**Robot vacuum cleaner with mop**

**Who needs it and why**
- A consumer brand sells it to flat owners who want floors swept and wiped daily without attention.
- It is made for the brand under contract, 150,000 a year.
- It is a cheap product: where two answers both work, the cheaper one wins.

**Cleaning**
- Carries 500 ml of dust and 300 ml of water at the same time.
- 1.6 kPa of suction at full power with the inlet shut.
- Sweeps right up to skirting boards.
- Vacuums hard floor and carpet to 8 mm pile; mops hard floor.

**Getting about**
- Passes under furniture with 85 mm clear. Round body, at most 370 mm across; soft sweeping parts may reach past it.
- At most 3.2 kg without water.
- Travels at 0.25 m/s or faster and crosses 12 mm door sills.
- Covers rooms in ordered rows and finds its dock.
- Stops at stairs, and turns away after light contact with furniture.

**Power**
- 14.4 V, 22 W at normal suction, for 1.6 hours.
- The brand's dock and adapter give 19 V. The dock has two contacts 60 mm apart, which meet the underside near the front, and a 38 kHz infrared beacon. The adapter plug is 5.5 x 2.1 mm.

**Owner's care**
- Dust and water are dealt with without tools and without turning the robot over.
- Hair is cleared from the main pick-up, and the mop cloth taken off for washing, without tools.

**Standards**
- IEC 60335-2-2; IEC 62133-2 for the battery.

**Maker**
- A plastics moulding and assembly shop. Its moulds take one material each, with no two-shot moulding. Assembly is by hand, with screwdrivers, on a line.

The designer's answer:

## What the numbers ask for

- **Energy:** 22 W × 1.6 h = 35 Wh. Four 3.6 V, 2.5 Ah cells in series would give 36 Wh, and that 2% margin goes with their first ageing. 3 Ah cells of the same size cost more, but give 43 Wh.
- **Weight:** I estimate 2.7 kg dry. With 350 g of water, and all of it on the drive wheels, each carries 3.05 × 9.81 / 2 = 15 N.
- **Sill:** on a 12 mm edge, a wheel of 33 mm radius has its load √(33² − 21²) = 25.5 mm behind the edge. That takes 15 N × 25.5 mm = 0.38 N m a wheel.
- **Height:** a 66 mm wheel under a thin deck gives a body 74 mm high.

## Sharing out one flat disc

| Question | Chosen | Rejected, and why |
|---|---|---|
| Finding the way | Gyroscope and wheel encoders | Laser turret: only 11 mm remains above the body under the 85 mm limit, and it costs more |
| Dust and water | Bin and tank hooked together as one drawer in the tail | Exchangeable bin or tank: never carries both. Tank fitted from below: the robot must be turned over |
| Fan | Ahead of the roller, with a flat duct over it | In the tail: its case, about 33 mm in mean radius, blocks the tank's 36 mm of depth and takes π × 33² × 36 = 120 ml of 350 |
| Pick-up | Roller in a floating head | Fixed head: it cannot follow the floor when the wheels sink into pile |

The battery and fan lie side by side in the front half because the water lies about 127 mm behind the axle. A full tank moves the centre of mass back by 0.35 × 127 / 3.05 = 15 mm and leaves the robot balanced on its axle. With the mop off, a keel 1 mm above the floor and 38 mm behind the axle limits rocking to 1.5 degrees.

## Four drives and what they must turn

| Drive | Reduction | Gives | Against |
|---|---|---|---|
| Wheel | 45/11 × 48/12 × 40/12 = 54.5 | 0.25 N m rated, 0.75 peak; 87 rpm, 0.30 m/s | 0.38 N m on the sill |
| Roller | 60/11 × 25/22 = 6.2 | 0.06 N m at 1,000 rpm | 3.3 N at its 18 mm radius |
| Side brush | 55/11 × 60/10 = 30 | 0.04 N m at 170 rpm | 0.5 N at its 79 mm tip |
| Fan | Direct | 7.5 mN m at 20,000 rpm | Air |

Each wheel sits on a trailing gearbox arm, 52.8 mm long, with its motor on the pivot axis, so the motor only turns in place. The arm drops the wheel 27 mm. A spring presses the wheel down with an estimated 6 N. Traction adds 30/52.7 = 0.57 of itself, so the spring has to stay below the wheel's share of the weight. At peak torque the last mesh carries 0.75 / 0.016 = 47 N, or about 30 MPa at the tooth root (5.5 mm wide, module 0.8, form factor 0.35). The PA6 pinion's fatigue under it has still to be worked out. Two 686 bearings carry the axle.

## A head that follows the floor

The 36 mm roller turns in a tunnel with 1.5 mm of room. Two V rows of tufts and two blades bring dirt to an 80 mm wide spout. The head swings on trunnions 40 mm ahead of the roller, from 2 degrees down to 7 up, which is about 6 mm at the roller. A folded silicone bellows joins the moving spout to the fixed inlet plate. The guard's front edge is a ramp, 5.8 mm high, for sills.

## Air and water in the same drawer

Air passes bellows, bin, filter, duct, fan and side grille. The impeller's 25 mm radius gives a tip speed of 52 m/s; half of 1.2 kg/m³ × 52² is 1.6 kPa. Foam frames seal the bin to the inlet plate. They and a 9 N leaf spring push the drawer out when its latch is released by a finger under the tail.

The pump sits in a dry room moulded into the tank from below, so no seam lies between it and the water. Sprung contacts feed it, so no lead crosses to the drawer. Six nozzles wet the cloth. Two springs press the mop down whether the tank is full or empty.

## Edges, stairs and furniture

The side brushes turn 92 mm to each side of the centre line and reach 79 mm, which is 6 mm past the widest point of the body. The bumper gives 4 mm and trips one or both of its two light barriers at about half of that. Braking from 0.3 m/s at 5 m/s² takes 9 mm, so five infrared eyes must slow the robot first. The inner drop sensors look down about 17 mm ahead of the trailing caster's contact. The caster's roller, 10 mm in radius, cannot climb a 12 mm edge, so a sloping skid ahead of it first lifts the nose by about 6 mm. A switch above each wheel arm stops the drive when the wheel hangs.

## Pieces and how they are made

At 150,000 a year nearly every shape earns a mould. The mouldings have 0.6 degrees of draft on most deep faces, walls mostly of 1.6 to 2.4 mm, and edges leaning 3 degrees where mould halves shut on each other. Single-material moulds mean that tyres are stretched on and seals are separate.

| Pieces | Material | Process |
|---|---|---|
| Chassis, housing, bumper, bin, tank, tunnel, fan case | ABS | Injection moulding |
| Silver rims | ABS | Injection moulding, chrome plating |
| Top disc, infrared window | Acrylic | Injection moulding |
| Light ring, centre cap | PC | Injection moulding |
| Wheel and roller gear cases, wheel hubs, impeller | PA6-GF30 | Injection moulding |
| Gears, alternately | Acetal, PA6 | Injection moulding |
| Motor pinions | Brass C360 | Turning, hobbing |
| Tyres; side brush hubs | TPE; TPU | Injection moulding |
| Roller core, blades, guard lip | ABS, TPE, EPDM | Extrusion |
| Bellows, filler plug | Silicone | Compression moulding |
| Gaskets, flap, felt, cloth | Foam, EPDM, felt, fabric | Die cutting |
| Charging plates, tank contacts, ejector | Brass, phosphor bronze, 301 steel | Stamping |
| Axle; caster stem | 303 steel; C10C steel | Turning; cold heading |

Motors, pump, battery pack, bearings, filter, switches and screws are bought.

## Supply and leads

The pack has its own protection and thermistor. All drives at their ratings draw an estimated 3.3 A, and 6.6 A at their limits, so the plus lead has a 7 A fuse. The charger takes 19 V from the dock plates or the jack. Most leads run to plugs along the main board's edges, with slack at the arm and head pivots.

## Putting it together, and taking it apart

Wheel arms, side drives, head and fan are built aside. They go into the chassis from above, followed by duct, board and side panels. The top is screwed on from below, then the bumper. Battery, roller, guard and side brushes follow from below. The drawer slides in, and the mop snaps on last. Tank, duct, fan, impeller and filter frame are welded, so the maker, who names only screwdrivers, must be asked for a welder. The owner pulls the drawer, unclips the guard to lift out the roller, and peels off the cloth. A side brush needs one screw removed, the battery door two.

## Check against the brief

| Target | Verdict |
|---|---|
| 370 mm across, 85 mm clear | Met: under 331 mm; 74.3 mm at the centre cap |
| 3.2 kg | Met by estimate: 2.7 kg; to be weighed |
| 500 ml dust, 300 ml water | Water met: about 350 ml gross. Dust to be tested: about 575 ml gross, but the inlet lies low in the bin, and its flap needs room to open; only about 345 ml lies below the filter, so if the rest won't fill, the bin must grow |
| 1.6 kPa | To be tested; the working leaves no margin, so a shortfall calls for a faster fan |
| 14.4 V, 22 W, 1.6 h | On paper 43.2 / 22 = 1.96 h when new; to be tested, as the fan alone is rated at 22 W and the whole draw at normal suction isn't worked out |
| 0.25 m/s | Met: 0.30 m/s |
| 12 mm sill | Torque met, at peak. Grip isn't shown: a square edge takes friction of 25.5 / 21 = 1.2, more than rubber usually gives, so the tread must hook onto it or be deepened. The skid's climb, and the guard, keel and mop, which hang lower than the sill's top, to be tested |
| 8 mm carpet, mopping | To be tested; the floor pan is 11 mm up, but the guard and keel run in the pile, and their drag must leave the wheels enough grip |
| Daily cleaning without attention | Missed where there is carpet: the owner takes the mop off for it |
| Skirting boards | Reach met: 6 mm past the body at the sides, just over 1 mm at the front; sweeping to be tested |
| Rows, docking, stairs, light contact | To be tested; stairs behind the robot are missed, as nothing senses them before a wheel hangs, so it must back only along the way it has just come |
| Dock and plug | Met: plates 60 mm apart, beacon receivers, 5.5 x 2.1 jack |
| Owner's care without tools | Met, but only 11 mm is free under the tail, so the owner lifts it a little to reach the latch |
| Standards | To be tested |
| 150,000 a year, cheap | Processes suit the volume; not costed |

Four weak spots stay open:
- The battery falls short of 1.6 hours once it has aged to 35.2 / 43.2 = 81% of its capacity, and with every drive at its rating it lasts 3 / 3.3 h, or 55 minutes. The brand is asked whether an aged pack must still last 1.6 hours; if so, it needs cells of more capacity.
- No drop sensor looks down at the tail, so the robot must not reverse toward stairs. The tail needs drop sensors, which the model doesn't have yet. Until then, its program must let it back only along the way it has just come, where the front drop sensors have found floor, and is not released without this rule; the manual must tell the owner to keep the dock, which the robot leaves backward, well clear of stairs.
- The mop does not lift off carpet, so the owner removes it. That is attention the owner hoped to be spared, and the need is missed. The plate has 1.5 mm of room to rise, against 8 mm of pile, so a lifting mop, which the model doesn't have, needs a drive and more height worked out above it. I ask the brand: will it do, or is a lifting mop worth its price?
- Without a turret, the position drifts with wheel slip. If trials show that this breaks up the rows, a sensor that tracks the floor must be added.

design.py (build123d, millimetres) builds the pieces and their assembly, and ends with product, the parts list, where each made piece names the folder of its shop programs. Part 1 of 5:

FILE: design.py
"""Slim round robot vacuum and mop. z up, y forward, x to its right; the origin is on the floor under the centre."""
from math import acos, asin, atan2, cos, degrees, hypot, pi, radians, sin, sqrt, tan

from build123d import *


# ---- Moulding and screws
DRAFT = 0.6
SLOPE = tan(radians(DRAFT))
SHUT_OFF = 3  # the lean of an edge along which the halves of a mould shut on each other
FILLET = 0.8  # in the inside corners of thin walls, and at the feet of ribs and posts
THICK, WALL, THIN = 2.4, 1.8, 1.6
GAP = 0.3  # seam between two covers
VESTIGE = 0.6  # room for what is left of a gate
PILOT, CLEAR, BOSS = 1.8, 2.5, 5  # for ST2.2
BIG_PILOT, BIG_CLEAR, BIG_BOSS = 2.3, 3.2, 6.2  # for ST2.9
FLANGE_D, SUNK_D, SUNK_H = 7.2, 4.4, 1.1
BARB_RISE = 0.4  # of the slope that lets a snap hook go
ADD, CUT, KEEP = Mode.ADD, Mode.SUBTRACT, Mode.INTERSECT
UP, DOWN = (Align.CENTER, Align.CENTER, Align.MIN), (Align.CENTER, Align.CENTER, Align.MAX)

# ---- Skin
BODY_R, HEIGHT = 165, 74
FLOOR_Z, FLOOR_TOP, SKIRT_BEVEL_Z = 11, 14, 13
SKIRT_TOP, RIM_Z = 19.3, 61
SIDE_Z0, SIDE_Z1 = SKIRT_TOP + GAP, RIM_Z - GAP  # side panels, drawer and bumper wall
LID_TOP = BUMPER_TOP = RIM_Z - VESTIGE  # drawer and bumper stay clear of the gates under the rims
RIM_BEVEL_Z, RIM_TOP, RIM_TOP_R, RIM_INNER_R = 66, 72, 157.5, 155
CUT_Y, CUT_GAP = 30, 4.5  # the fixed rim ends here, and the bumper begins one gap further on
DISC_R, DISC_FLAT_R, DISC_EDGE_Z = 149, 136, 71
DECK_Z, DECK_TOP = 69.2, 72
STEP_R0, STEP_R1, LEDGE_R = 145.4, 147.2, 152
GROOVE_Z, GROOVE_TOP, GROOVE_R = 62.5, 64.5, 162.7
PANEL_W, PANEL_L, PANEL_Y, PANEL_CORNER = 228, 158, 19, 37
RING_R0, RING_R1, COLLAR_R = 28.5, 35, 37
DRAWER_X = 119  # the upright seams of the tail
SIDE_ANGLE = -17  # middle of the right side panel, from +x
GRILLE_START, GRILLE_PITCH, GRILLE_SLOT, GRILLE_COLUMNS = -41.4, 9.9, 9.1, 5  # degrees
SLOT_Z, SLOT_PITCH, SLOT_H, SLOT_ROWS = 27, 4.6, 2.4, 7
WINDOW_Z0, WINDOW_Z1, WINDOW_X, WINDOW_END_Y, WINDOW_SUNK, WINDOW_PROUD = 28, 46, 143, 80, 1.1, 0.6
RIM_SCREW_R = 158.6
REAR_RIM_SCREWS, TAIL_RIM_SCREWS, FRONT_RIM_SCREWS = (84, 116), (160,), (22, 64)  # degrees from the nose, each side
DISC_PEGS, PANEL_PEGS = [(125, 0), (-125, 0), (0, 125)], [(85, PANEL_Y), (-85, PANEL_Y), (0, 85)]
PEG_D, PEG_SLIDE, WELL_SLIDE = 3, 1.8, 0.8

# ---- Chassis
NOSE_Y, NOSE_R = -4.3, 159  # the floor's front edge is set back by the bumper's travel
PROW_Y, PROW_R, PROW_ANGLE, PROW_TOP = -16, 162.2, 32, 17.2  # and it rises as a cone, which fades toward the sides
REAR_WELLS, FRONT_WELL, WELL_TOP, SCREW_WELL_D = [(130, -82), (152, 5)], (72, 122), 52, 9.8
BAY_X, BAY_STEP_Y, BAY_END_Y, RAIL_X, RAIL_END_Y, RAIL_TOP = 98, -43.2, -104.5, 70, -144, 20.8
LEAD_SLOT_X, RAIL_GAP_Y = -110, -87  # the way of the tank's lead
RAIL_POINT, GUIDE_RAMP, CLIP_X, CLIP_Z, CLIP_D = 6, (-126, -110), -91, 64.3, 6.4
INLET_Y0, INLET_Y1, INLET_RIB_Z, INLET_RIB_H, BACKSTOP_X, BACKSTOP_L = -6, -4, 57.2, 6, 47, 14
BATTERY_AT, BATTERY_L, BATTERY_W, BATTERY_Z, BATTERY_ROOF = (-26, 84.5), 70, 37, 14, 53
DOOR_SCREWS, DOOR_TOP, PLUG_WINDOW, BATTERY_PLUG_X = [(-44, 109), (-8, 62)], 13, (-35, 21, -7.8, 7.8), -43
CHARGE_X, CHARGE_Y, CHARGE_W, CHARGE_L, CHARGE_T, CHARGE_SCREW_Y, CHARGE_BOSS_Z = 30, 125, 14, 18, 0.5, 110.5, 18.8
CLIFF_ANGLES, CLIFF_R, CLIFF_L, CLIFF_W, CLIFF_Z = (17.5, 53.5), 151.5, 14, 6, 16.6
SENSOR_ANGLES, SENSOR_R, SENSOR_Z, SENSOR_PEG = (-52, -17, 0, 17, 52), 143, 34, 6
SENSOR_W, SENSOR_BACK, SENSOR_FRONT, SMALL_BOARD_T, LENS_X, EYE_W = 18, 3.5, 14.5, 1.2, 6.3, 22
SPEAKER_AT, SPEAKER_D = (-135.5, -57.5), 20
SKID_X, SKID_Y0, SKID_Y1, SKID_Z, SKID_T, SKID_TOP, SKID_SCREW = 4, 145.6, 160, 6, 2, 17, (16, 142.6)  # for steps to 15 mm
TAIL_SKID_Y, TAIL_SKID_L, TAIL_SKID_Z, TAIL_SCREW_X = -35, 26, 1, 6
POCKET_X, POCKET_Z, SWITCH_Y = 159, 42, -19  # in the side panel's frame

# ---- Bumper
BUMP = 4
BUMPER_FLOAT = [(0, 0), (2, 1.4), (2, 3), (0, BUMP), (-2, 3), (-2, 1.4)]  # how far it gives sideways and back
BUMPER_POSTS, BUMPER_POST_D, BUMPER_FLANGE_D, STRIP_Z = [(27, 145), (149, 39)], 4.8, 10, 17.5
STRIP_SCREWS, STRIP_SCREW_R = (10, 36, 69), 160.2
LEVER_AT, LEVER_Z, LEVER_T, HEEL_R, HEEL_ANGLE = (56, 124), 48, 2.4, 2, 110
LEVER_TIP, LEVER_TIP_R, FLAG_X, LEVER_TAIL, LEVER_ANCHOR_X = (13, 155.6), 3, 30, 13, 20
LEVER_SPRING_Z, LEVER_SPRING_D, LEVER_WIRE, LEVER_PEG = 54, 4, 0.45, 3

# ---- Boards
BOARD_X, BOARD_Y0, BOARD_Y1, BOARD_Z, BOARD_T = 62, 64, 130, 60, 1.6
BOARD_POSTS = [(-56, 70), (4, 70)]
TOUCH_R, TOUCH_Z, TOUCH_SCREW_R, LED_R = 44, 63, 40.5, 31.7
TOUCH_KEY, POWER_KEY_Y = (40, 113), -113
TOUCH_SPRING_D, TOUCH_WIRE = 8, 0.4
REAR_PLUGS = {"wheel": 46, "drop": 36.4, "switch": -26.7, "roller": -14.2, "jack": -4.2, "touch": 13, "speaker": 21.6, "pump": 28.7}  # x on the main board's rear edge
SIDE_PLUGS = {"fan": 80, "side motor": 90.6, "outer eye": 98.8, "outer cliff": 107.4, "inner cliff": 115.5}  # y on its side edges
FRONT_PLUGS = {"plates": -16, "nose": -4, "inner eye": 42}  # x on its front edge
PLUG_PEG, PLUG_PEG_D = 4.6, 3  # of a Micro-Fit 3.0 socket, behind its mouth
SENSOR_PLUG, TOUCH_PLUG_Y, TOUCH_WIRE_Y = (0, 5.5), 39, -41

# ---- Gears: module, pinion teeth, wheel teeth
SHIFT, BACKLASH = 0.35, 0.1
WHEEL_TRAIN = [(0.5, 11, 45), (0.6, 12, 48), (0.8, 12, 40)]
SIDE_TRAIN = [(0.5, 11, 55), (0.5, 10, 60)]
ROLLER_TRAIN = [(0.5, 11, 60), (0.8, 22, 25)]
MOTOR_SHAFT, BIG_MOTOR_SHAFT, PINION_L, KNURL, PIN_D, PIN_SEAT = 2, 2.3, 4.5, 0.04, 2, 1.975
CAN_D, CAN_HOLES, CAN_BOSS = 24.4, 17, 6.4  # 370 motor
BIG_CAN_D, BIG_CAN_HOLES, BIG_CAN_BOSS = 27.7, 16, 10  # 385 motor
POST_AF, JOURNAL_D, OUTPUT_JOURNAL_D, BUSH_D, BUSH_L, SIDE_OUTPUT_W = 5.5, 8, 4, 11, 4, 4
FIRST_GEAR_Z, SECOND_GEAR_Z, SIDE_GEAR_Z, ROLLER_GEAR_X = 2.5, 12.3, 26.1, -83.5  # the ribbed faces of the cluster gears
GEAR_PLAY = 0.2  # each runs against a boss on its housing, which leaves room for the gate's vestige on a rib

# ---- Wheel modules
TRACK, WHEEL_R, TYRE_W, HUB_R, TREAD_BLOCKS, HUB_KEYS = 230, 33, 16, 29, 20, 8
ARM_X, ARM_SPLIT, ARM_ROOM, ARM_W, ARM_PIN_Z = 124.5, 4, 13.3, 15.1, -1
PIVOT_Z, DROP = 30, 30
ARM_END_R, ARM_NOSE_R, SLEEVE_R, TRUNNION_R = 19.4, 5.5, 14, 4
HORN_R, HORN_LEAN, HORN_W, HORN_T = 31, 8, 7, 2.5
ANCHOR_Y, ANCHOR_D, SPRING_D, SPRING_WIRE = -24, 4.4, 6.5, 0.8
WELL_X0, WELL_X1, WELL_Y0, WELL_Y1, HOOD_X, HOOD_Y = 103.8, 142.4, -37, 70.2, 126.2, 37.4
HOOD_TOP, GEAR_ROOF, MOTOR_ROOF, CARRIER_WALL = 68.8, 55, 48.8, 1.5
DROP_SWITCH_X, DROP_SWITCH_H, PLUNGER_TRAVEL, CAM_R, CAM_DWELL = 137.6, 6.5, 1.3, 16.5, 17
CARRIER_SCREWS = [(100.9, 33), (145.3, 22), (134, -39.9)]
AXLE_D, AXLE_FLAT, AXLE_SEAT_D, AXLE_FLAT_L, AXLE_SEAT_Z, AXLE_L = 6, 2.5, 7, 4.4, 15.7, 21.7
END_FLOAT = 0.2  # between the hub and the inner ring, so that the wheel screw does not load the balls

# ---- Caster
CASTER_Y, CASTER_R, CASTER_W, TRAIL, SOCKET_R, SOCKET_Z, SOCKET_BOSS_Z = 128, 10, 14, 5, 18, 28.3, 38
FORK_Z, STEM_D, STEM_HEAD_D, STEM_HEAD_H, STEM_L, STEM_GROOVE_D = 22.5, 4, 7, 1.5, 18.5, 3.2
CASTER_PIN_D, CASTER_THROAT = 3, 2.6

# ---- Brush head, about the roller's axis
ROLLER_Y, ROLLER_R, CORE_R, CORE_X0, CORE_X1, CORE_HEX, PLUG_D = 26, 18, 11, -67, 78, 11, 20
SHAFT_D, SHAFT_X0, SHAFT_X1 = 4, -63.4, 84.6
TUFTS, TUFT_PITCH, TUFT_TWIST, TUFT_D, TUFT_DEPTH = 13, 11, 12, 3, 3.2
TUNNEL_X0, TUNNEL_X1, TUNNEL_R, TUNNEL_FOOT, TUNNEL_SCREW, END_PLATE_R = -71, 83.3, 19.5, -10.5, 24, 22.8
SPOUT_X, SPOUT_END, SPOUT_Z0, SPOUT_Z1 = 41.5, -23.5, 3.5, 19.3
HEAD_PIVOT, HEAD_BLOCK_X, HEAD_CAP_Z, HEAD_CAP_SCREW, HEAD_TRUNNION, THRUST_RIB_L = (40, 3), 77, 24, 7.2, 5.6, 8
HEAD_DROP, HEAD_LIFT, HEAD_GEAR_ANGLE, HEAD_CASE_X, HEAD_FOOT_BACK, HEAD_FOOT_D = 2, 7, 65, -84.5, 8, 4
HEAD_COVER_SCREWS = [(5, 15.9), (5, -15.9), (36, 14.5)]  # along and across the gear train
GUARD_TABS, CAP_X0, CAP_X1 = (-56.4, 66), 80.2, 88
GUARD_LEAF_L, GUARD_LEAF_H, GUARD_PAD_H, GUARD_RAMP = 24, 7, 2, (6.9, 5.8)
HEAD_HOLE = (-89, 94, -1, 55.8)

# ---- Side brushes, about their axes
SIDE_AT, SIDE_GEAR_ANGLE, SIDE_MOTOR_ANGLE = (92, 88), 125, -5
SIDE_CASE_Z, SIDE_LID_Z, SIDE_EAR_Z, SIDE_PIN_Z = 15.5, 27, 25.2, 15.2
SIDE_EARS = [(18.5, -11.2), (-8, 33.5), (-21.5, -3)]
SIDE_ARM_R, SIDE_ARM_OFFSET, SIDE_REACH, SIDE_PHASE = 20, 3, 79, 75
BRISTLE_Z, BRISTLE_SLOPE, BRISTLE_LIE, BRISTLE_D, BRISTLE_GRIP, BRISTLE_HOLE = 5, 11, 4.1, 2.4, 7, 8.5

# ---- Fan and air way
FAN_AT, FAN_Z, FAN_COVER_Z, IMPELLER_R, BLADES = (50, 84), 31.4, 44.4, 25, 7
VOLUTE_R0, VOLUTE_R1, SNOUT_X, RAMP_START, RAMP_END, RAMP_RISE = 26.5, 35.5, 72, 29, 51, 17.6
FAN_EARS, FAN_SCREW_R, FAN_PLATE_Z = [(-31, -22), (-4.8, 39.6)], 17, 25
MOUNT_BORE, MOUNT_D, MOUNT_T, MOUNT_FITTED = 4.3, 8, 2, 1.7
DUCT_X0, DUCT_X1, DUCT_Z, DUCT_TOP, DUCT_R, EYE_D = -5.6, 65.6, 47, 56.6, 20, 30
MOUTH_X, MOUTH_Z0, MOUTH_Z1, BELLOWS_WALL, LIP, GASKET_T, GASKET_W = 41.5, 24.5, 40.5, 1.2, 2, 4, 4
FOLD, SIDE_FOLD, SIDE_FOLD_WALL, SLEEVE_LAPS = 4.6, 9, 2, (2.2, 7)
BAFFLE_X, BAFFLE_TOP, BULKHEAD_Y, SNOUT_Y0, SNOUT_Y1 = 122.6, 59.7, 28.7, 42, 63

# ---- Drawer and mop
BIN_Y0, BIN_STEP_Y, BIN_Y1, BIN_X, BIN_WIDE_X, BIN_CORNER, LID_Z = -8, -43.7, -98.5, 97.5, 113.5, 12, 58.3
BIN_INLET, BIN_TAB_Y, BIN_PLAY, LID_HOOK_X, LID_CATCH_Z = (-40, 40, 25.5, 37.5), -72, 0.35, 114.5, 46.3
FLAP_T, FLAP_LAP, FLAP_ROOT, FUNNEL_W, FUNNEL_L, LID_CHAMFER = 0.5, 1.5, 3.5, 22, 46, 0.8
FILTER_X0, FILTER_X1, FILTER_L, FILTER_Z, OUTLET_Z = -9, 81, 42, 41.5, 49
MESH_T, HEPA_T, HEPA_INSET, BAND_T = 0.4, 8, 3, 2
TANK_Y, HOOK_X, DRY_X0, DRY_X1, DRY_Y, DRY_TOP, DIRECTOR_H = -99, 112.2, -52, 10, -119, 43.4, 0.4
PUMP_X, PUMP_Y, PUMP_Z, BARB_OFFSET, TUBE_BEND, NIPPLE_D, NIPPLE_L, STRAINER_X = -13, -110.4, 35, 5.5, 5, 2.9, 3.8, 18
FILLER_AT, FILLER_D, CONTACT_XS, CONTACT_SCREW_Y, CONTACT_Z, CONTACT_T, CONTACT_W = (60, -125), 14, (-35, -22), -96.4, 17, 0.3, 6
CATCH_X, CATCH_Y0, CATCH_Y1, POCKET_TOP = 6, -137, -126, 23.4
LATCH_Y, LATCH_Z, LATCH_W, LATCH_DEPTH, LATCH_TURN, LATCH_PIN_D, LATCH_SCREW = -144, 15.5, 16, 2, 8, 2.9, (13.8, -140)
LATCH_WELL_Z, LATCH_SEAT_Z, LATCH_SPRING_Y, LATCH_SPRING_TOP, LATCH_SPRING_D, LATCH_WIRE = 12.2, 17.1, -130, 18.4, 4, 0.35
PADDLE_W, PADDLE_Y0, PADDLE_Y1 = 24, -159.4, -149
EJECTOR_X, EJECTOR_Z, EJECTOR_W, EJECTOR_T, EJECTOR_LEGS, EJECTOR_BENDS, EJECTOR_HOLES = -93, 53, 12, 0.5, (15, 1.5, 1.5), (3.6, -40), (3.5, 11)
MOP_R, MOP_X, MOP_Y, MOP_Z, DRIP_Z, CLOTH_T = 140, 112, -50, 4, 3, 4.2
MOP_DROP, MOP_LIFT, MOP_SPRING, MOP_SPRING_D, MOP_WIRE, MOP_CUP_Z = 0.8, 1.5, (50, -95), 7, 0.45, 17.2
MOP_TABS, MOP_PADS, DRIP_XS = [(90, -65), (45, -122)], [(70, -75), (0, -85)], (12, 36, 60)
DRAWER_OUT = 160


# ---- Places worked out from the sizes
def polar(r, angle, about=(0, 0)):
    return about[0] + r * cos(radians(angle)), about[1] + r * sin(radians(angle))


def both(*points):
    """Each point of the right side, followed by its twin on the left."""
    return [(side * x, y) for x, y in points for side in (1, -1)]


def round_nose(r, angles, y=0):
    """Points on a circle, at angles from the nose to each side."""
    return both(*[polar(r, 90 - a, (0, y)) for a in angles])


def beside(origin, points):
    return [(origin[0] + x, origin[1] + y) for x, y in points]


def skin(z):
    """Radius of the side wall, which leans out by the draft."""
    return BODY_R - (RIM_Z - z) * SLOPE


def bumper_inside(z):
    return skin(SIDE_Z0) - THICK - (z - SIDE_Z0) * SLOPE


def centres(stage):
    return stage[0] * (stage[1] + stage[2]) / 2


def meshed(turn, teeth, mate_teeth, toward):
    """How a wheel stands when it meshes with one that has a tooth at the angle turn, and lies toward it."""
    return toward + 180 + 180 / mate_teeth - (turn - toward) * teeth / mate_teeth


ARM_PINS = [centres(WHEEL_TRAIN[0]), centres(WHEEL_TRAIN[0]) + centres(WHEEL_TRAIN[1])]
ARM_L = ARM_PINS[1] + centres(WHEEL_TRAIN[2])
ARM_TILT = degrees(asin((WHEEL_R - PIVOT_Z) / ARM_L))
PIVOT_Y = ARM_L * cos(radians(ARM_TILT))
ARM_SCREWS = [(22, 17.7), (22, -17.7), (ARM_L + 20.8, 0)]
HORN_Y, HORN_Z = polar(HORN_R, 90 - HORN_LEAN, (PIVOT_Y, PIVOT_Z))
SPRING_X = ARM_X + ARM_SPLIT + HORN_T / 2
SPRING_Y0, SPRING_Y1 = ANCHOR_Y + ANCHOR_D / 2, HORN_Y - HORN_W / 2
SIDE_MID = polar(centres(SIDE_TRAIN[1]), SIDE_GEAR_ANGLE)
SIDE_MOTOR = polar(centres(SIDE_TRAIN[0]), SIDE_MOTOR_ANGLE, SIDE_MID)
SIDE_MOTOR_SCREWS = [polar(CAN_HOLES / 2, SIDE_MOTOR_ANGLE + a, SIDE_MOTOR) for a in (90, -90)]
HEAD_MID = polar(centres(ROLLER_TRAIN[1]), HEAD_GEAR_ANGLE)
HEAD_MOTOR = polar(centres(ROLLER_TRAIN[0]), HEAD_GEAR_ANGLE, HEAD_MID)
HEAD_MOTOR_SCREWS = [polar(BIG_CAN_HOLES / 2, HEAD_GEAR_ANGLE + a, HEAD_MOTOR) for a in (90, -90)]
HEAD_COVER_AT = [polar(t, HEAD_GEAR_ANGLE + 90, polar(s, HEAD_GEAR_ANGLE)) for s, t in HEAD_COVER_SCREWS]
HEAD_PIVOT_Y, HEAD_PIVOT_Z = ROLLER_Y + HEAD_PIVOT[0], ROLLER_R + HEAD_PIVOT[1]
HEAD_CAP_SCREWS = both(*[(HEAD_BLOCK_X, HEAD_PIVOT_Y + way * HEAD_CAP_SCREW) for way in (1, -1)])
HEAD_FOOT = (HEAD_PIVOT[0] - HEAD_FOOT_BACK, FLOOR_TOP - ROLLER_R + HEAD_FOOT_D / 2 + HEAD_FOOT_BACK * sin(radians(HEAD_DROP)))
HEAD_STOP_Z = polar(hypot(*HEAD_PIVOT), 180 + degrees(atan2(*HEAD_PIVOT[::-1])) - HEAD_LIFT)[1] + HEAD_PIVOT_Z + END_PLATE_R
TUFT_PLACES = [((CORE_X0 + CORE_X1) / 2 + k * TUFT_PITCH, row - (abs(k) - TUFTS // 4) * TUFT_TWIST)
               for row in (90, 270) for k in range(-(TUFTS // 2), TUFTS // 2 + 1)]  # along the roller, and round it: two Vs whose ends lead
FAN_SCREWS = [polar(FAN_SCREW_R, a) for a in (60, 180, 300)]
TOUCH_SCREWS = [polar(TOUCH_SCREW_R, a) for a in (90, 210, 330)]
SENSORS = [polar(SENSOR_R, 90 - a, (0, NOSE_Y)) for a in SENSOR_ANGLES]
LEVER_ANCHOR = (LEVER_ANCHOR_X, LEVER_AT[1] - LEVER_TAIL)
BOARD_SCREWS = BOARD_POSTS + both(LEVER_AT)
CAM_TOP = PIVOT_Z + CAM_R
FAN_POST_Z = FAN_Z + THIN + MOUNT_FITTED
TANK_FLOOR = SIDE_Z0 + THICK
NOZZLE_Y, INTAKE_Y = PUMP_Y + BARB_OFFSET, PUMP_Y - BARB_OFFSET
COVER_SCREWS = [(DRY_X0 + 3.6, PUMP_Y), (DRY_X1 - 3.6, PUMP_Y)]
MOP_CATCH_Z, MOP_TOP = FLOOR_TOP + MOP_DROP, FLOOR_Z - MOP_LIFT
TAIL_SCREWS = both((TAIL_SCREW_X, TAIL_SKID_Y))
PROW_SLOPE = tan(radians(PROW_ANGLE))
LEVER_PUSH = degrees(atan2(LEVER_TIP[1] - LEVER_AT[1], LEVER_TIP[0] - LEVER_AT[0])) - 90  # the way in which the right lever's tip presses
FILTER_Y0 = BIN_Y0 - THICK - GAP
FILTER_Y1 = FILTER_Y0 - FILTER_L
CHARGE_LEGS, CHARGE_BEND_R = (3.5, CHARGE_L - 2, CHARGE_BOSS_Z - FLOOR_Z - 0.4, 7.7), 0.5  # front leg, crown, rear leg, flange
CONTACT_LEGS, CONTACT_BENDS, CONTACT_BEND_R = (8, 10, 4.5), (14, -40), 1  # the last leg leads the drawer's edge over it
EJECTOR_SCREWS = [(EJECTOR_X + along, EJECTOR_Z) for along in EJECTOR_HOLES]
EJECTOR_BEND_RS = (900, 4 * EJECTOR_T)  # bow, tip


# ---- Sketches
def rect(x0, x1, y0, y1, r=0):
    with BuildSketch() as s:
        with Locations(((x0 + x1) / 2, (y0 + y1) / 2)):
            RectangleRounded(abs(x1 - x0), abs(y1 - y0), r) if r else Rectangle(abs(x1 - x0), abs(y1 - y0))
    return s.sketch


def discs(points, d):
    with BuildSketch() as s:
        with Locations(*points):
            Circle(d / 2)
    return s.sketch


def outline(points, r=0, corner=None):
    """A polygon, with all its corners rounded to r, or only the one named."""
    area = sum(a[0] * b[1] - a[1] * b[0] for a, b in zip(points, points[1:] + points[:1]))
    with BuildSketch() as s:
        Polygon(*(points if area > 0 else points[::-1]), align=None)
        if r:
            fillet(s.vertices().sort_by_distance((*corner, 0))[0] if corner else s.vertices(), r)
    return s.sketch


def hull(*circles):
    """The outline of a belt round circles (x, y, r), which are given anticlockwise."""
    pairs = list(zip(circles, circles[1:] + circles[:1]))
    normals = [degrees(atan2(b[1] - a[1], b[0] - a[0]) - acos((a[2] - b[2]) / hypot(b[0] - a[0], b[1] - a[1]))) for a, b in pairs]
    with BuildSketch() as s:
        with BuildLine():
            for k, (a, b) in enumerate(pairs):
                start, end = normals[k - 1], normals[k]
                ThreePointArc(polar(a[2], start, a), polar(a[2], start + (end - start) % 360 / 2, a), polar(a[2], end, a))
                Line(polar(a[2], end, a), polar(b[2], end, b))
        make_face()
    return s.sketch


def arc_band(r0, r1, a0, a1):
    with BuildSketch() as s:
        with BuildLine():
            for r in (r0, r1):
                ThreePointArc(polar(r, a0), polar(r, (a0 + a1) / 2), polar(r, a1))
            for a in (a0, a1):
                Line(polar(r0, a), polar(r1, a))
        make_face()
    return s.sketch


def radial_slots(points, d, slide, about=(0, 0)):
    """Slots that point at a centre: they keep two mouldings centred on each other, however differently these shrink."""
    with BuildSketch() as s:
        for x, y in points:
            with Locations((x, y)):
                SlotOverall(d + slide, d, rotation=degrees(atan2(y - about[1], x - about[0])))
    return s.sketch


def grown(sketch, by):
    with BuildSketch() as s:
        add(sketch)
        offset(amount=by, kind=Kind.INTERSECTION)
    return s.sketch


def teeth(module, count, shift=0, thinned=0):
    """A 20 degree involute spur gear with a tooth on +x."""
    pitch = module * count / 2
    base, root = pitch * cos(radians(20)), pitch - module * (1.25 - shift)
    tip = pitch + module * ((0.9 if shift > 0 else 1) + shift)
    involute = lambda r: tan(acos(base / r)) - acos(base / r)
    half = lambda r: degrees((module * (pi / 2 + 2 * shift * tan(radians(20))) - thinned) / (2 * pitch) + involute(pitch) - involute(max(r, base)))
    flank = (root, (max(root, base) + tip) / 2 - 0.1 * module, tip)
    with BuildLine() as tooth:
        for side in (-1, 1):
            ThreePointArc(*[polar(r, side * half(r)) for r in flank])
        Line(polar(tip, -half(tip)), polar(tip, half(tip)))
        Line(polar(root, half(root)), polar(root, 360 / count - half(root)))
    with BuildSketch() as s:
        add(Face(Wire([edge.rotate(Axis.Z, 360 * k / count) for k in range(count) for edge in tooth.edges()])))
    return s.sketch


def bent_strip(legs, bends, t, bend_rs):
    """The side view of a strip that starts along +x on y = 0; positive bends turn it up."""
    at, way = (0, 0), 0
    with BuildSketch() as s:
        with BuildLine():
            Line(at, (0, t))
            for leg, bend, r in zip(legs, (*bends, 0), (*bend_rs, 0)):
                end = polar(leg, way, at)
                Line(at, end)
                Line(polar(t, way + 90, at), polar(t, way + 90, end))
                at = end
                if bend:
                    radii, out = ((r + t, r), way - 90) if bend > 0 else ((r, r + t), way + 90)
                    centre = polar(radii[0], out + 180, at)
                    for radius in radii:
                        ThreePointArc(*[polar(radius, out + bend * f, centre) for f in (0, 0.5, 1)])
                    at, way = polar(radii[0], out + bend, centre), way + bend
            Line(at, polar(t, way + 90, at))
        make_face()
    return s.sketch


# ---- Features, used inside a BuildPart
def slab(sketch, z0, z1, mode=ADD, on=Plane.XY):
    """A straight extrusion between two levels of a plane."""
    return extrude(on.offset(z0) * sketch, amount=abs(z1 - z0), dir=on.z_dir * (1 if z1 > z0 else -1), mode=mode)


def drafted(sketch, z0, z1, mode=ADD, on=Plane.XY, angle=DRAFT):
    """An extrusion that has the sketch's size at z0 and narrows toward z1 by the draft."""
    way, solids = on.z_dir * (1 if z1 > z0 else -1), []
    for face in sketch.faces():
        with BuildPart() as one:
            slab(face, z0, z1, on=on)
            draft([f for f in one.faces() if abs(f.normal_at().dot(way)) < 0.5], Plane(on.offset(z0).origin, z_dir=way), angle)
        solids += one.solids()
    return add(solids, mode=mode)


def sharp_edges(part, way):
    """The edges along which two faces meet in a ridge (way 1) or a hollow (-1)."""
    seen, corners = {}, []
    for face in part.faces():
        for edge in face.edges():
            other = seen.setdefault(edge, face)
            if other is not face and face.normal_at(edge @ 0.5).cross(other.normal_at(edge @ 0.5)).dot(edge % 0.5) * way > 0.7:
                corners.append(edge)
    return corners


def inside_corners(part):
    return sharp_edges(part, -1)


def lies_at(edge, z):
    return all(abs((edge @ t).Z - z) < 0.01 for t in (0, 0.5, 1))


def level(edges, z):
    """Those of the edges that lie at a height."""
    return [edge for edge in edges if lies_at(edge, z)]


def rounded(sketch, z0, z1, r, mode=ADD):
    """A drafted extrusion with all edges rounded but those at z0: a pocket with filleted corners, or the outside of one."""
    with BuildPart() as p:
        drafted(sketch, z0, z1)
        fillet([edge for edge in sharp_edges(p.part, 1) if not lies_at(edge, z0)], r)
    return add(p.part, mode=mode)


def barb_windows(windows, z0, z1):
    """Openings through which the mould reaches barbs. It shuts along their three free sides, so these lean; windows(by) reaches into the barbs' arms."""
    with BuildPart() as p:
        slab(windows(0), z0, z1)
        drafted(windows(1), z0, z1, KEEP, angle=SHUT_OFF)
    return add(p.part, mode=CUT)


def rooted(part, z):
    """Walls and posts that stand on a floor at z, with fillets at their feet."""
    floor, solids = rect(-200, 200, -200, 200), []
    for solid in part.solids():
        with BuildPart() as one:
            add(solid)
            slab(floor, z - 1, z)
            feet = one.faces().filter_by(Plane.XY).filter_by_position(Axis.Z, z - 0.01, z + 0.01).sort_by(SortBy.AREA)[-1].inner_wires()
            fillet(feet.edges(), FILLET)
            slab(floor, z - 1, z, CUT)
        solids += one.solids()
    return add(solids)


def posts(points, d, z0, z1, mode=ADD, slope=SLOPE):
    """Drafted pins that stand on z0 and have the diameter d at z1."""
    radii = (d / 2 + abs(z1 - z0) * slope, d / 2)
    with Locations(*[(x, y, min(z0, z1)) for x, y in points]):
        return Cone(*(radii if z1 > z0 else radii[::-1]), abs(z1 - z0), align=UP, mode=mode)


def rods(points, d, z0, z1, mode=ADD):
    with Locations(*[(x, y, min(z0, z1)) for x, y in points]):
        return Cylinder(d / 2, abs(z1 - z0), align=UP, mode=mode)


def holes(points, d, z0, z1):
    return rods(points, d, z0, z1, CUT)


def pilots(points, mouth, floor, d=PILOT):
    """Deep holes for thread-forming screws, drafted; they have the diameter d 3 mm from the mouth."""
    return posts(points, d - 2 * (abs(floor - mouth) - 3) * SLOPE, mouth, floor, CUT)


def bush_seat(floor, mouth):
    """The press seat of a sintered bush: straight at the floor, with a long lead."""
    grip = floor + (mouth - floor) * 0.7
    holes(O, BUSH_D - 0.05, floor, grip)
    with Locations((0, 0, min(grip, mouth))):
        Cone(*(BUSH_D / 2 - 0.025, BUSH_D / 2 + 0.1)[::1 if mouth > floor else -1], abs(mouth - grip), align=UP, mode=CUT)


def lead_in(points, d, z, way, depth=0.4):
    """A chamfer at the mouth of holes that run from z upward (way 1) or downward (-1)."""
    with Locations(*[(x, y, min(z, z + way * depth)) for x, y in points]):
        Cone(*(d / 2 + depth, d / 2)[::way], depth, align=UP, mode=CUT)


def bosses(points, z0, z1, d=BOSS, pilot=PILOT, past=0):
    """Screw bosses, cored down to the wall that they stand on, or past its face."""
    way = 1 if z1 > z0 else -1
    posts(points, d, z0, z1)
    floor = z0 - way * past
    pilots(points, z1, floor, pilot) if abs(z1 - floor) > 8 else holes(points, pilot, floor, z1)
    lead_in(points, pilot, z1, -way, 0.3)


def turned(profile, mode=ADD):
    """A revolve about z of a sketch, or of corners (r, z)."""
    return revolve(Plane.XZ * (outline(profile) if isinstance(profile, list) else profile), Axis.Z, mode=mode)


O = [(0, 0)]
ACROSS = Plane.YZ  # sketches in (y, z), levels in x
ALONG = Plane.XZ  # sketches in (x, z), levels in -y
REAR_HALF = rect(-200, 200, -200, CUT_Y)
FRONT_HALF = rect(-200, 200, CUT_Y + CUT_GAP, 200)


def left_hand(part, about=Plane.YZ):
    with BuildPart() as p:
        add(part)
        mirror(about=about, mode=Mode.REPLACE)
    return p.part


# ======== Chassis and covers
def well_outline(side=1):
    """The wall round a wheel module, seen from above."""
    corners = [(WELL_X0, WELL_Y0), (WELL_X1, WELL_Y0), (WELL_X1, WELL_Y1 - 6), (WELL_X1 - 12.5, WELL_Y1), (WELL_X0, WELL_Y1)]
    return outline([(side * x, y) for x, y in corners], 3.5)


def battery_room(by=0):
    x, y = BATTERY_AT
    return rect(x - BATTERY_L / 2 - 1 - by, x + BATTERY_L / 2 + 1 + by, y - BATTERY_W / 2 - 1 - by, y + BATTERY_W / 2 + 1 + by, 2 + by)


def door_outline(by=0):
    with BuildSketch() as s:
        add(battery_room(2.5 + by))
        add(discs(DOOR_SCREWS, 7.6 + 2 * by))
    return s.sketch


def cliff_places():
    return [Pos(*polar(CLIFF_R, 90 - side * a, (0, NOSE_Y))) * Rot(0, 0, -side * a) for a in CLIFF_ANGLES for side in (1, -1)]


def cliff_pockets(length, width):
    with BuildSketch() as s:
        with Locations(*cliff_places()):
            Rectangle(length, width)
    return s.sketch


def sensor_pegs():
    return [polar(SENSOR_PEG if a >= 0 else -SENSOR_PEG, -a, at) for a, at in zip(SENSOR_ANGLES, SENSORS)]


def panel_ribs(r0, r1):
    """Short ribs behind the tongues of the side panels."""
    with BuildSketch() as s:
        for a in (-36, -5):
            add(arc_band(r0, r1, a - 2, a + 2))
        mirror(about=Plane.YZ)
    return s.sketch


def prow(top):
    """The dished floor of the nose, or with top at 0 all that lies under its cone."""
    end = PROW_R + (PROW_TOP - 0.2 - FLOOR_Z) / PROW_SLOPE
    above = [(end, PROW_TOP), (PROW_R + 0.8 + (PROW_TOP - FLOOR_TOP) / PROW_SLOPE, PROW_TOP), (PROW_R + 0.8, FLOOR_TOP), (0, FLOOR_TOP)] if top else [(end, 0), (0, 0)]
    with BuildPart() as dish:
        turned([(0, FLOOR_Z), (PROW_R, FLOOR_Z), (end, PROW_TOP - 0.2)] + above)
    with BuildPart() as p:
        with Locations((0, PROW_Y)):
            add(dish.part)
        slab(discs([(0, NOSE_Y)], 2 * NOSE_R) & rect(-200, 200, CUT_Y - 2, 200), 0, HEIGHT, KEEP)
    return p.part


def latch_arm(by=0):
    return rect(-LATCH_W / 2 - by, LATCH_W / 2 + by, PADDLE_Y1 - 1, CATCH_Y1 + 1.6 + by, 1)


def latch_paddle(by=0):
    return rect(-PADDLE_W / 2 - by, PADDLE_W / 2 + by, PADDLE_Y0 - by, PADDLE_Y1 + by, 2 + by)


def skirt_span():
    """The side view of the fixed half. The mould's parting steps down along the skirt's ends, so these lean"""
    lean = (SKIRT_TOP + 1 - FLOOR_TOP) * tan(radians(SHUT_OFF))
    return outline([(-200, FLOOR_Z), (CUT_Y, FLOOR_Z), (CUT_Y, FLOOR_TOP), (CUT_Y - lean, SKIRT_TOP + 1), (-200, SKIRT_TOP + 1)])


def floor_pan():
    """A skirt round the tail and a ramp round the nose, with the plain openings of the floor."""
    with BuildPart() as p:
        turned([(0, FLOOR_Z), (162.4, FLOOR_Z), (skin(SKIRT_BEVEL_Z), SKIRT_BEVEL_Z), (skin(SKIRT_TOP), SKIRT_TOP), (162.7, SKIRT_TOP), (162.6, FLOOR_TOP), (0, FLOOR_TOP)])
        fillet(inside_corners(p.part), FILLET)
        slab(skirt_span(), -200, 200, KEEP, ACROSS)
        add(prow(PROW_TOP))
        with BuildSketch() as openings:
            add(discs(both(SIDE_AT), 15))
            add(discs([SPEAKER_AT] + [polar(5, a, SPEAKER_AT) for a in range(0, 360, 60)], 2))
            add(latch_paddle(0.7))
            with Locations(*both((CHARGE_X, CHARGE_Y))):
                Rectangle(CHARGE_W + 0.4, CHARGE_L + 0.4)
            with Locations(*both(*[(x - 1.2, y + GAP) for x, y in MOP_TABS])):  # the mop drags its hooks against their rear ends
                Rectangle(2.8, 7.8)
        slab(openings.sketch, FLOOR_Z, FLOOR_TOP, CUT)
        slab(latch_arm(0.7), LATCH_WELL_Z, FLOOR_TOP, CUT)
    return p.part


def rail(x, y0, y1):
    """A length of rail, pointed at both ends."""
    half = [(0.5, y0), (1, y0 + RAIL_POINT), (1, y1 - RAIL_POINT), (0.5, y1)]
    return outline([(x + dx, y) for dx, y in half] + [(x - dx, y) for dx, y in half[::-1]], 0.3)


def drawer_bay():
    """Side walls with a groove for the inlet plate, two rails, a sill, the water funnel, the latch's bearings, the cups of the mop's springs and the ribs behind the side panels."""
    outer, wide = BAY_X + THICK, DRAWER_X + 0.2
    groove = (INLET_Y0 - 0.3, INLET_Y1 + 0.1)  # the plate bears on its front face and on the sill, so that no play slackens the gasket
    wall = [(BAY_X - 2.5, -1.4), (outer, -1.4), (outer, BAY_STEP_Y + THICK), (wide + THICK, BAY_STEP_Y + THICK), (wide + THICK, BAY_END_Y),
            (wide, BAY_END_Y), (wide, BAY_STEP_Y), (BAY_X, BAY_STEP_Y), (BAY_X, -8.6), (BAY_X - 2.5, -8.6), (BAY_X - 2.5, groove[0]),
            (BAY_X, groove[0]), (BAY_X, groove[1]), (BAY_X - 2.5, groove[1])]
    with BuildPart() as walls:
        for side in (1, -1):
            drafted(outline([(side * x, y) for x, y in wall]), FLOOR_TOP, SIDE_Z1)
        fillet([edge for edge in inside_corners(walls.part) if edge.center().Y < BAY_STEP_Y / 2], THICK / 2)
        for side in (1, -1):
            for y0, y1 in ((RAIL_END_Y, RAIL_GAP_Y - 3), (RAIL_GAP_Y + 3, -10)):
                drafted(rail(side * RAIL_X, y0, y1), FLOOR_TOP, RAIL_TOP)
        drafted(rect(-BAY_X + 1, BAY_X - 1, groove[1], -1.7), FLOOR_TOP, 18)
        drafted(rect(LEAD_SLOT_X - 3, LEAD_SLOT_X + 3, BAY_STEP_Y - 1, BAY_STEP_Y + 4), SIDE_Z1, FLOOR_TOP, CUT)
        posts(both(MOP_SPRING), MOP_SPRING_D + 4.4, FLOOR_TOP, MOP_CUP_Z + WALL)
    with BuildPart() as p:
        rooted(walls.part, FLOOR_TOP)
        slab(rect(-BAY_X, BAY_X, *groove), FLOOR_TOP, FLOOR_TOP + FILLET, CUT)  # the inlet plate stands here
        for side in (1, -1):
            for way in (1, -1):
                cheek = LATCH_Y + 0.1 + way * (LATCH_PIN_D / 2 + 0.1)  # the drawer pulls the trunnions against the rear ones
                drafted(rect(side * (LATCH_W / 2 + 0.7), side * LATCH_W, cheek, cheek + way * 2), FLOOR_TOP, LATCH_SEAT_Z)
            drafted(rect(side * 160, side * 161.6, CUT_Y - 2.2, CUT_Y - 0.6), FLOOR_TOP, SKIRT_TOP)
        drafted(panel_ribs(158.4, 160.3), FLOOR_TOP, SKIRT_TOP)
        posts([(0, NOZZLE_Y)], 8, FLOOR_TOP, SKIRT_TOP)
        posts(TAIL_SCREWS, BOSS, FLOOR_TOP, PROW_TOP)
        posts(both(LATCH_SCREW), BOSS - 0.4, FLOOR_TOP, LATCH_SEAT_Z)
        posts([(0, LATCH_SPRING_Y)], LATCH_SPRING_D - 2 * LATCH_WIRE - 0.3, LATCH_WELL_Z, LATCH_WELL_Z + 1.5)
    return p.part


def exhaust_bulkheads():
    """They shut the room behind the grille, one beside the right wheel well and one at the well's rear end."""
    with BuildPart() as p:
        drafted(rect(WELL_X1 - 1, 159.2, BULKHEAD_Y - 1.1, BULKHEAD_Y + 1.1), FLOOR_TOP, GROOVE_Z - 0.3)
        drafted(rect(DRAWER_X + 0.3, DRAWER_X + 2.5, BAY_STEP_Y + 1, WELL_Y0 + 1), FLOOR_TOP, SIDE_Z1)
        slab(grown(well_outline(), 0.3), PIVOT_Z - 0.3, HEIGHT, CUT)
    return p.part


def drive_seats():
    """The wheel wells and the brush head's blocks, each with the lower halves of its pivot bearings."""
    thrust = TUNNEL_X1 + WALL + GAP
    with BuildPart() as p:
        posts(both(*CARRIER_SCREWS), BIG_BOSS, FLOOR_TOP, PIVOT_Z)
        for side in (1, -1):
            drafted(well_outline(side), FLOOR_TOP, PIVOT_Z)
            slab(discs([(PIVOT_Y, PIVOT_Z)], 2 * SLEEVE_R + GAP), side * (WELL_X0 - 1), side * (WELL_X0 + 3), CUT, ACROSS)
            slab(discs([(PIVOT_Y, PIVOT_Z)], 2 * TRUNNION_R + GAP), side * (WELL_X1 - 3), side * (WELL_X1 + 1), CUT, ACROSS)
            drafted(rect(side * (HEAD_BLOCK_X - 1.5), side * (HEAD_BLOCK_X + 1.5), HEAD_PIVOT_Y - 6, HEAD_PIVOT_Y + 6), FLOOR_TOP, HEAD_CAP_Z)
            slab(hull((HEAD_PIVOT_Y, HEAD_PIVOT_Z, HEAD_TRUNNION / 2 + 0.1), (HEAD_PIVOT_Y, HEAD_CAP_Z + 5, HEAD_TRUNNION / 2 + 0.25)),
                 side * (HEAD_BLOCK_X - 2), side * (HEAD_BLOCK_X + 2), CUT, ACROSS)
        # the trunnions' shoulders stop the head toward the left, and this rib stops it toward the right
        drafted(rect(thrust, thrust + THRUST_RIB_L, HEAD_PIVOT_Y - 1, HEAD_PIVOT_Y + 1), FLOOR_TOP, HEAD_CAP_Z)
        slab(outline([(thrust, HEAD_CAP_Z - 1), (thrust + 1, HEAD_CAP_Z), (thrust, HEAD_CAP_Z)]), -HEAD_PIVOT_Y - 1, -HEAD_PIVOT_Y + 1, CUT, ALONG)
        pilots(both(*CARRIER_SCREWS), PIVOT_Z, FLOOR_TOP, BIG_PILOT)
        bosses(HEAD_CAP_SCREWS, FLOOR_TOP, HEAD_CAP_Z)
    return p.part


def plug_window():
    """The pack's plug, under the main board, is reached through this from the bay."""
    return rect(*PLUG_WINDOW, 2)


def battery_bay():
    """It carries the rear posts of the main board."""
    roof = BATTERY_ROOF + THICK
    with BuildPart() as p:
        slab(door_outline(2), FLOOR_TOP, DOOR_TOP + THICK)
        rounded(battery_room(THICK), FLOOR_TOP, roof, FILLET)
        fillet(inside_corners(p.part), FILLET)
        posts(DOOR_SCREWS, 6, FLOOR_TOP, 21)
        slab(Pos(*BATTERY_AT) * plug_window(), BATTERY_ROOF, roof, CUT)
        bosses(BOARD_POSTS, roof, BOARD_Z, past=1.2)
    return p.part


def nose_fittings():
    """The caster's socket, the posts of skid and bumper strip, and the seats of the sensors."""
    caster = [(0, CASTER_Y)]
    with BuildPart() as socket:
        posts(caster, 2 * (SOCKET_R + WALL), FLOOR_TOP, SOCKET_Z + WALL)
        posts(caster, 8.4, SOCKET_Z + WALL, SOCKET_BOSS_Z)
        fillet(inside_corners(socket.part), FILLET)
    with BuildPart() as p:
        rooted(socket.part, FLOOR_TOP)
        holes(caster, STEM_D + 0.2, SOCKET_Z, SOCKET_BOSS_Z)
        lead_in(caster, STEM_D + 0.2, SOCKET_Z, 1)
        posts(both(SKID_SCREW), BOSS, FLOOR_TOP, PROW_TOP)
        for x, y in both(*BUMPER_POSTS):  # the strip slides on these crossed ribs
            half = BUMPER_FLANGE_D / 2 - 0.6
            drafted(Pos(x, y) * (rect(-half, half, -0.8, 0.8) + rect(-0.8, 0.8, -half - 0.6, half + 1.6)), FLOOR_TOP, STRIP_Z)
        posts(both(*BUMPER_POSTS), BUMPER_POST_D, FLOOR_TOP, STRIP_Z)
        rods(both(*BUMPER_POSTS), BUMPER_POST_D, STRIP_Z, SIDE_Z0)
        drafted(cliff_pockets(CLIFF_L + 3, CLIFF_W + 3), FLOOR_TOP, 21)
        drafted(cliff_pockets(CLIFF_L + 0.1, CLIFF_W + 0.1), 21, CLIFF_Z, CUT)
        for on_socket, foot in ((False, FLOOR_TOP), (True, SOCKET_Z + WALL)):
            chosen = lambda points: [at for at, angle in zip(points, SENSOR_ANGLES) if (angle == 0) == on_socket]
            posts(chosen(SENSORS), BOSS, foot, SENSOR_Z)
            posts(chosen(sensor_pegs()), 3, foot, SENSOR_Z)
        holes(SENSORS, PILOT, SOCKET_Z - 0.3, SENSOR_Z)
        rods(sensor_pegs(), 1.5, SENSOR_Z, SENSOR_Z + SMALL_BOARD_T)
        add(prow(0), mode=CUT)
    return p.part


def floor_posts():
    wells = both(*REAR_WELLS, FRONT_WELL)
    with BuildPart() as p:
        # screw wells for the upper housing
        posts(wells, SCREW_WELL_D, FLOOR_TOP, WELL_TOP + 1.5)
        slab(radial_slots(wells, BIG_BOSS + GAP, WELL_SLIDE), WELL_TOP, WELL_TOP + 1.5, CUT)
        slab(radial_slots(wells, BIG_CLEAR, WELL_SLIDE), WELL_TOP - 2, WELL_TOP, CUT)
        # posts for the levers and the main board, and ribbed pegs for the levers' springs
        posts(both(LEVER_AT), 8.4, FLOOR_TOP, LEVER_Z)
        bosses(both(LEVER_AT), LEVER_Z, BOARD_Z)
        posts(both(LEVER_ANCHOR), LEVER_PEG, FLOOR_TOP, BOARD_Z - 0.5)
        for x, y in both(LEVER_ANCHOR):
            drafted(rect(0.4 * x, x, y - 1.1, y + 1.1), FLOOR_TOP, LEVER_SPRING_Z - 2.5)
        # side drives, fan, charging plates, tank contacts and speaker
        bosses(both(*beside(SIDE_AT, SIDE_EARS)), FLOOR_TOP, SIDE_EAR_Z)
        posts(beside(FAN_AT, FAN_EARS), FLANGE_D, FLOOR_TOP, FAN_Z - MOUNT_FITTED)
        posts(beside(FAN_AT, FAN_EARS), MOUNT_BORE - 0.1, FAN_Z - MOUNT_FITTED, FAN_POST_Z)
        pilots(beside(FAN_AT, FAN_EARS), FAN_POST_Z, FLOOR_TOP)
        bosses(both((CHARGE_X, CHARGE_SCREW_Y)), FLOOR_TOP, CHARGE_BOSS_Z)
        bosses([(x, CONTACT_SCREW_Y) for x in CONTACT_XS], FLOOR_TOP, CONTACT_Z, 6)
        posts([SPEAKER_AT], SPEAKER_D + 2.8, FLOOR_TOP, FLOOR_TOP + 3)
        holes([SPEAKER_AT], SPEAKER_D, FLOOR_TOP, FLOOR_TOP + 3)
    return p.part

def gate_pockets():
    """The side panels and the inlet plate stand on their gates."""
    with BuildSketch() as s:
        add(Rot(0, 0, SIDE_ANGLE) * rect(159.7, 161.7, -3, 3))
        mirror(about=Plane.YZ)
        add(rect(-4, 4, INLET_Y0 - 0.2, INLET_Y1 + 0.1))
    return s.sketch


def make_chassis():
    with BuildPart() as p:
        add([floor_pan(), drawer_bay(), nose_fittings()])
        for group in (exhaust_bulkheads(), drive_seats(), battery_bay(), floor_posts()):
            rooted(group, FLOOR_TOP)
        slab(rect(*HEAD_HOLE, 3), FLOOR_Z, FLOOR_TOP + FILLET, CUT)
        slab(gate_pockets(), FLOOR_TOP - VESTIGE, FLOOR_TOP, CUT)
        for side in (1, -1):
            drafted(grown(well_outline(side), -WALL), PIVOT_Z, FLOOR_Z, CUT)
        holes(both(*BUMPER_POSTS), PILOT, FLOOR_TOP + 0.5, SIDE_Z0)
        holes(both(LATCH_SCREW), PILOT, LATCH_SEAT_Z - 5, LATCH_SEAT_Z)
        holes(both((CHARGE_X, CHARGE_SCREW_Y)) + [(x, CONTACT_SCREW_Y) for x in CONTACT_XS], PILOT, FLOOR_Z + 1.2, SIDE_Z0)
        with Locations((0, NOZZLE_Y, FLOOR_Z)):
            Cone(1.5, 2.8, SKIRT_TOP - FLOOR_Z, align=UP, mode=CUT)
        # what is open from below
        slab(door_outline(GAP), FLOOR_Z, DOOR_TOP, CUT)
        slab(Pos(*BATTERY_AT) * rect(0, BATTERY_L / 2 + 3.7 + VESTIGE, -3, 3), FLOOR_Z, DOOR_TOP, CUT)  # a notch for the door's gate
        rounded(battery_room(), DOOR_TOP, BATTERY_ROOF, FILLET, CUT)
        holes(DOOR_SCREWS, PILOT, DOOR_TOP, 19.6)
        holes(both(SKID_SCREW) + TAIL_SCREWS, PILOT, FLOOR_Z, PROW_TOP - 1.1)
        drafted(cliff_pockets(CLIFF_L - 1.8, CLIFF_W - 1.4), FLOOR_Z, CLIFF_Z, CUT)
        posts(both(MOP_SPRING), MOP_SPRING_D + 0.8, FLOOR_Z, MOP_CUP_Z, CUT)
        rounded(discs([(0, CASTER_Y)], 2 * (SOCKET_R + (SOCKET_Z - FLOOR_Z) * SLOPE)), FLOOR_Z, SOCKET_Z, FILLET, CUT)
        posts(both(*REAR_WELLS, FRONT_WELL), 6.4, FLOOR_Z, WELL_TOP - 2, CUT)
        posts(both(LEVER_AT), 5, FLOOR_Z, LEVER_Z - 2, CUT)
    return p.part


SKID_FACE, SKID_KNEE = FLOOR_Z - SKID_T, PROW_Y + PROW_R + 0.1
SKID_BACK = [(130, FLOOR_Z), (SKID_KNEE, FLOOR_Z), (SKID_KNEE + (SKID_TOP - FLOOR_Z) / PROW_SLOPE, SKID_TOP), (SKID_Y1, SKID_TOP)]  # it lies against the floor along this line


def make_nose_skid():
    """A sloping shoe with two runners, which lift the nose onto a step that is too high for the caster. No face below its tip stands square."""
    (x, y), tip = SKID_SCREW, SKID_TOP - 0.6
    shoe = [(SKID_Y1, tip), (SKID_Y1 - 1.4, tip - 0.6), (SKID_KNEE + 1, SKID_FACE), (130, SKID_FACE)]
    runner = [(SKID_Y1, tip), (SKID_Y0 + 2, SKID_Z), (SKID_Y0 + 0.8, SKID_Z), (SKID_Y0, SKID_FACE), (SKID_Y0, FLOOR_Z)]
    with BuildPart() as p:
        slab(outline(runner + SKID_BACK[1:]), SKID_X - 1.3, SKID_X + 1.3, on=ACROSS)
        drafted(rect(SKID_X - 1.2, SKID_X + 1.2, SKID_Y0 - 1, SKID_Y1 + 1), SKID_TOP, SKID_Z, KEEP)
        slab(outline(SKID_BACK + shoe), 0, x + 4, on=ACROSS)
        mirror(about=Plane.YZ)
        slab(hull((-x, y, 3.4), (x, y, 3.4), (SKID_X, SKID_Y1 - 2.5, 3), (-SKID_X, SKID_Y1 - 2.5, 3)), SKID_Z, SKID_TOP, KEEP)
        holes([(0, CASTER_Y)], 2 * SOCKET_R - 1.4, SKID_Z, SKID_TOP)
        holes(both(SKID_SCREW), 2.3, SKID_FACE, FLOOR_Z)
        lead_in(both(SKID_SCREW), 2.3, SKID_FACE, 1, SUNK_H)
    return p.part


def make_tail_skid():
    """A full tank balances the robot on its axle. With the mop taken off, this keel then limits its rocking to 1.5 degrees."""
    half = TAIL_SKID_L / 2
    keel = [(-half, FLOOR_Z), (-half, FLOOR_Z - 0.6), (-4.5, TAIL_SKID_Z), (-2.5, TAIL_SKID_Z), (half, FLOOR_Z - 0.6), (half, FLOOR_Z)]
    with BuildPart() as p:
        slab(Pos(TAIL_SKID_Y, 0) * outline(keel), -2, 2, on=ACROSS)
        drafted(rect(-1.4, 1.4, TAIL_SKID_Y - half - 1, TAIL_SKID_Y + half + 1), FLOOR_Z, TAIL_SKID_Z, KEEP)
        extrude(Plane.XY.offset(FLOOR_Z) * hull((*TAIL_SCREWS[1], 5.4), (*TAIL_SCREWS[0], 5.4)), amount=-SKID_T, taper=45)
        holes(TAIL_SCREWS, 2.3, SKID_FACE, FLOOR_Z)
        lead_in(TAIL_SCREWS, 2.3, SKID_FACE, 1, SUNK_H)
    return p.part


def make_battery_door():
    with BuildPart() as p:
        slab(door_outline(), FLOOR_Z, DOOR_TOP)
        for x in (-22, 0, 22):
            slab(Pos(*BATTERY_AT) * rect(x - 0.7, x + 0.7, -BATTERY_W / 2, BATTERY_W / 2), DOOR_TOP, BATTERY_Z)
        holes(DOOR_SCREWS, 2.3, FLOOR_Z, DOOR_TOP)
        lead_in(DOOR_SCREWS, 2.3, FLOOR_Z, 1, SUNK_H)
    return p.part


def make_battery_pad():
    with BuildPart() as p:
        slab(rect(-30, 32, -15, 15, 2), 0, 3)
        slab(plug_window(), 0, 3, CUT)
    return p.part


def groove_lip(edge):
    """The dark floor of the groove round the top disc, with the lip that carries the silver rim."""
    return [(edge, GROOVE_Z), (GROOVE_R, GROOVE_Z), (GROOVE_R - 0.04, GROOVE_TOP), (156, GROOVE_TOP), (155.8, 70), (154.6, 70), (152.8, GROOVE_TOP), (edge, GROOVE_TOP)]


def guide_ribs():
    """Their tail ends are ramps, which lead the drawer in."""
    start, end = GUIDE_RAMP
    with BuildPart() as p:
        for x in (-RAIL_X, RAIL_X):
            drafted(rect(x - 0.7, x + 0.7, start, INLET_Y1 + 2), DECK_Z, RIM_Z)
        slab(outline([(start - 1, RIM_Z - 1), (end + 2, RIM_Z - 1), (end, RIM_Z), (start - 1, 67)]), -100, 100, CUT, ACROSS)
    return p.part


def backstops():
    """Two gussets take the push of ejector and gasket: the left one from the inlet plate, the right one from the duct. Their ramps lead both in."""
    low, start, end = DUCT_TOP + THIN + GAP, INLET_Y1 - (DECK_Z - SIDE_Z1) * SLOPE, INLET_Y1 + BACKSTOP_L
    side_view = [(start, DECK_Z), (start, low + 0.9), (start + 0.9, low), (start + 4, low), (end, DECK_Z - 1), (end, DECK_Z)]
    with BuildPart() as p:
        for x in (-BACKSTOP_X, BACKSTOP_X):
            drafted(rect(x - 0.8, x + 0.8, start, end), DECK_Z, low)
        slab(outline(side_view), -100, 100, KEEP, ACROSS)
    return p.part


def exhaust_curtains():
    """They close the exhaust's way up to the deck: over the fan's snout, and over the drawer's right wall."""
    x = BAFFLE_X + THIN
    with BuildPart() as p:
        drafted(rect(BAFFLE_X, x, HOOD_Y + 3, SNOUT_Y1 + 0.2 + THIN), DECK_Z, GROOVE_Z - 0.3)
        drafted(rect(x - 1, 130.4, SNOUT_Y1 + 0.2, SNOUT_Y1 + 0.2 + THIN), DECK_Z, GROOVE_Z - 0.3)
        drafted(rect(DRAWER_X + 0.6, DRAWER_X + 2.2, -83, WELL_Y0 - 0.4), DECK_Z, RIM_Z)
        slab(rect(DRAWER_X + 0.7, DRAWER_X + 2.1, BAY_END_Y, -82), GROOVE_Z, RIM_Z)
    return p.part
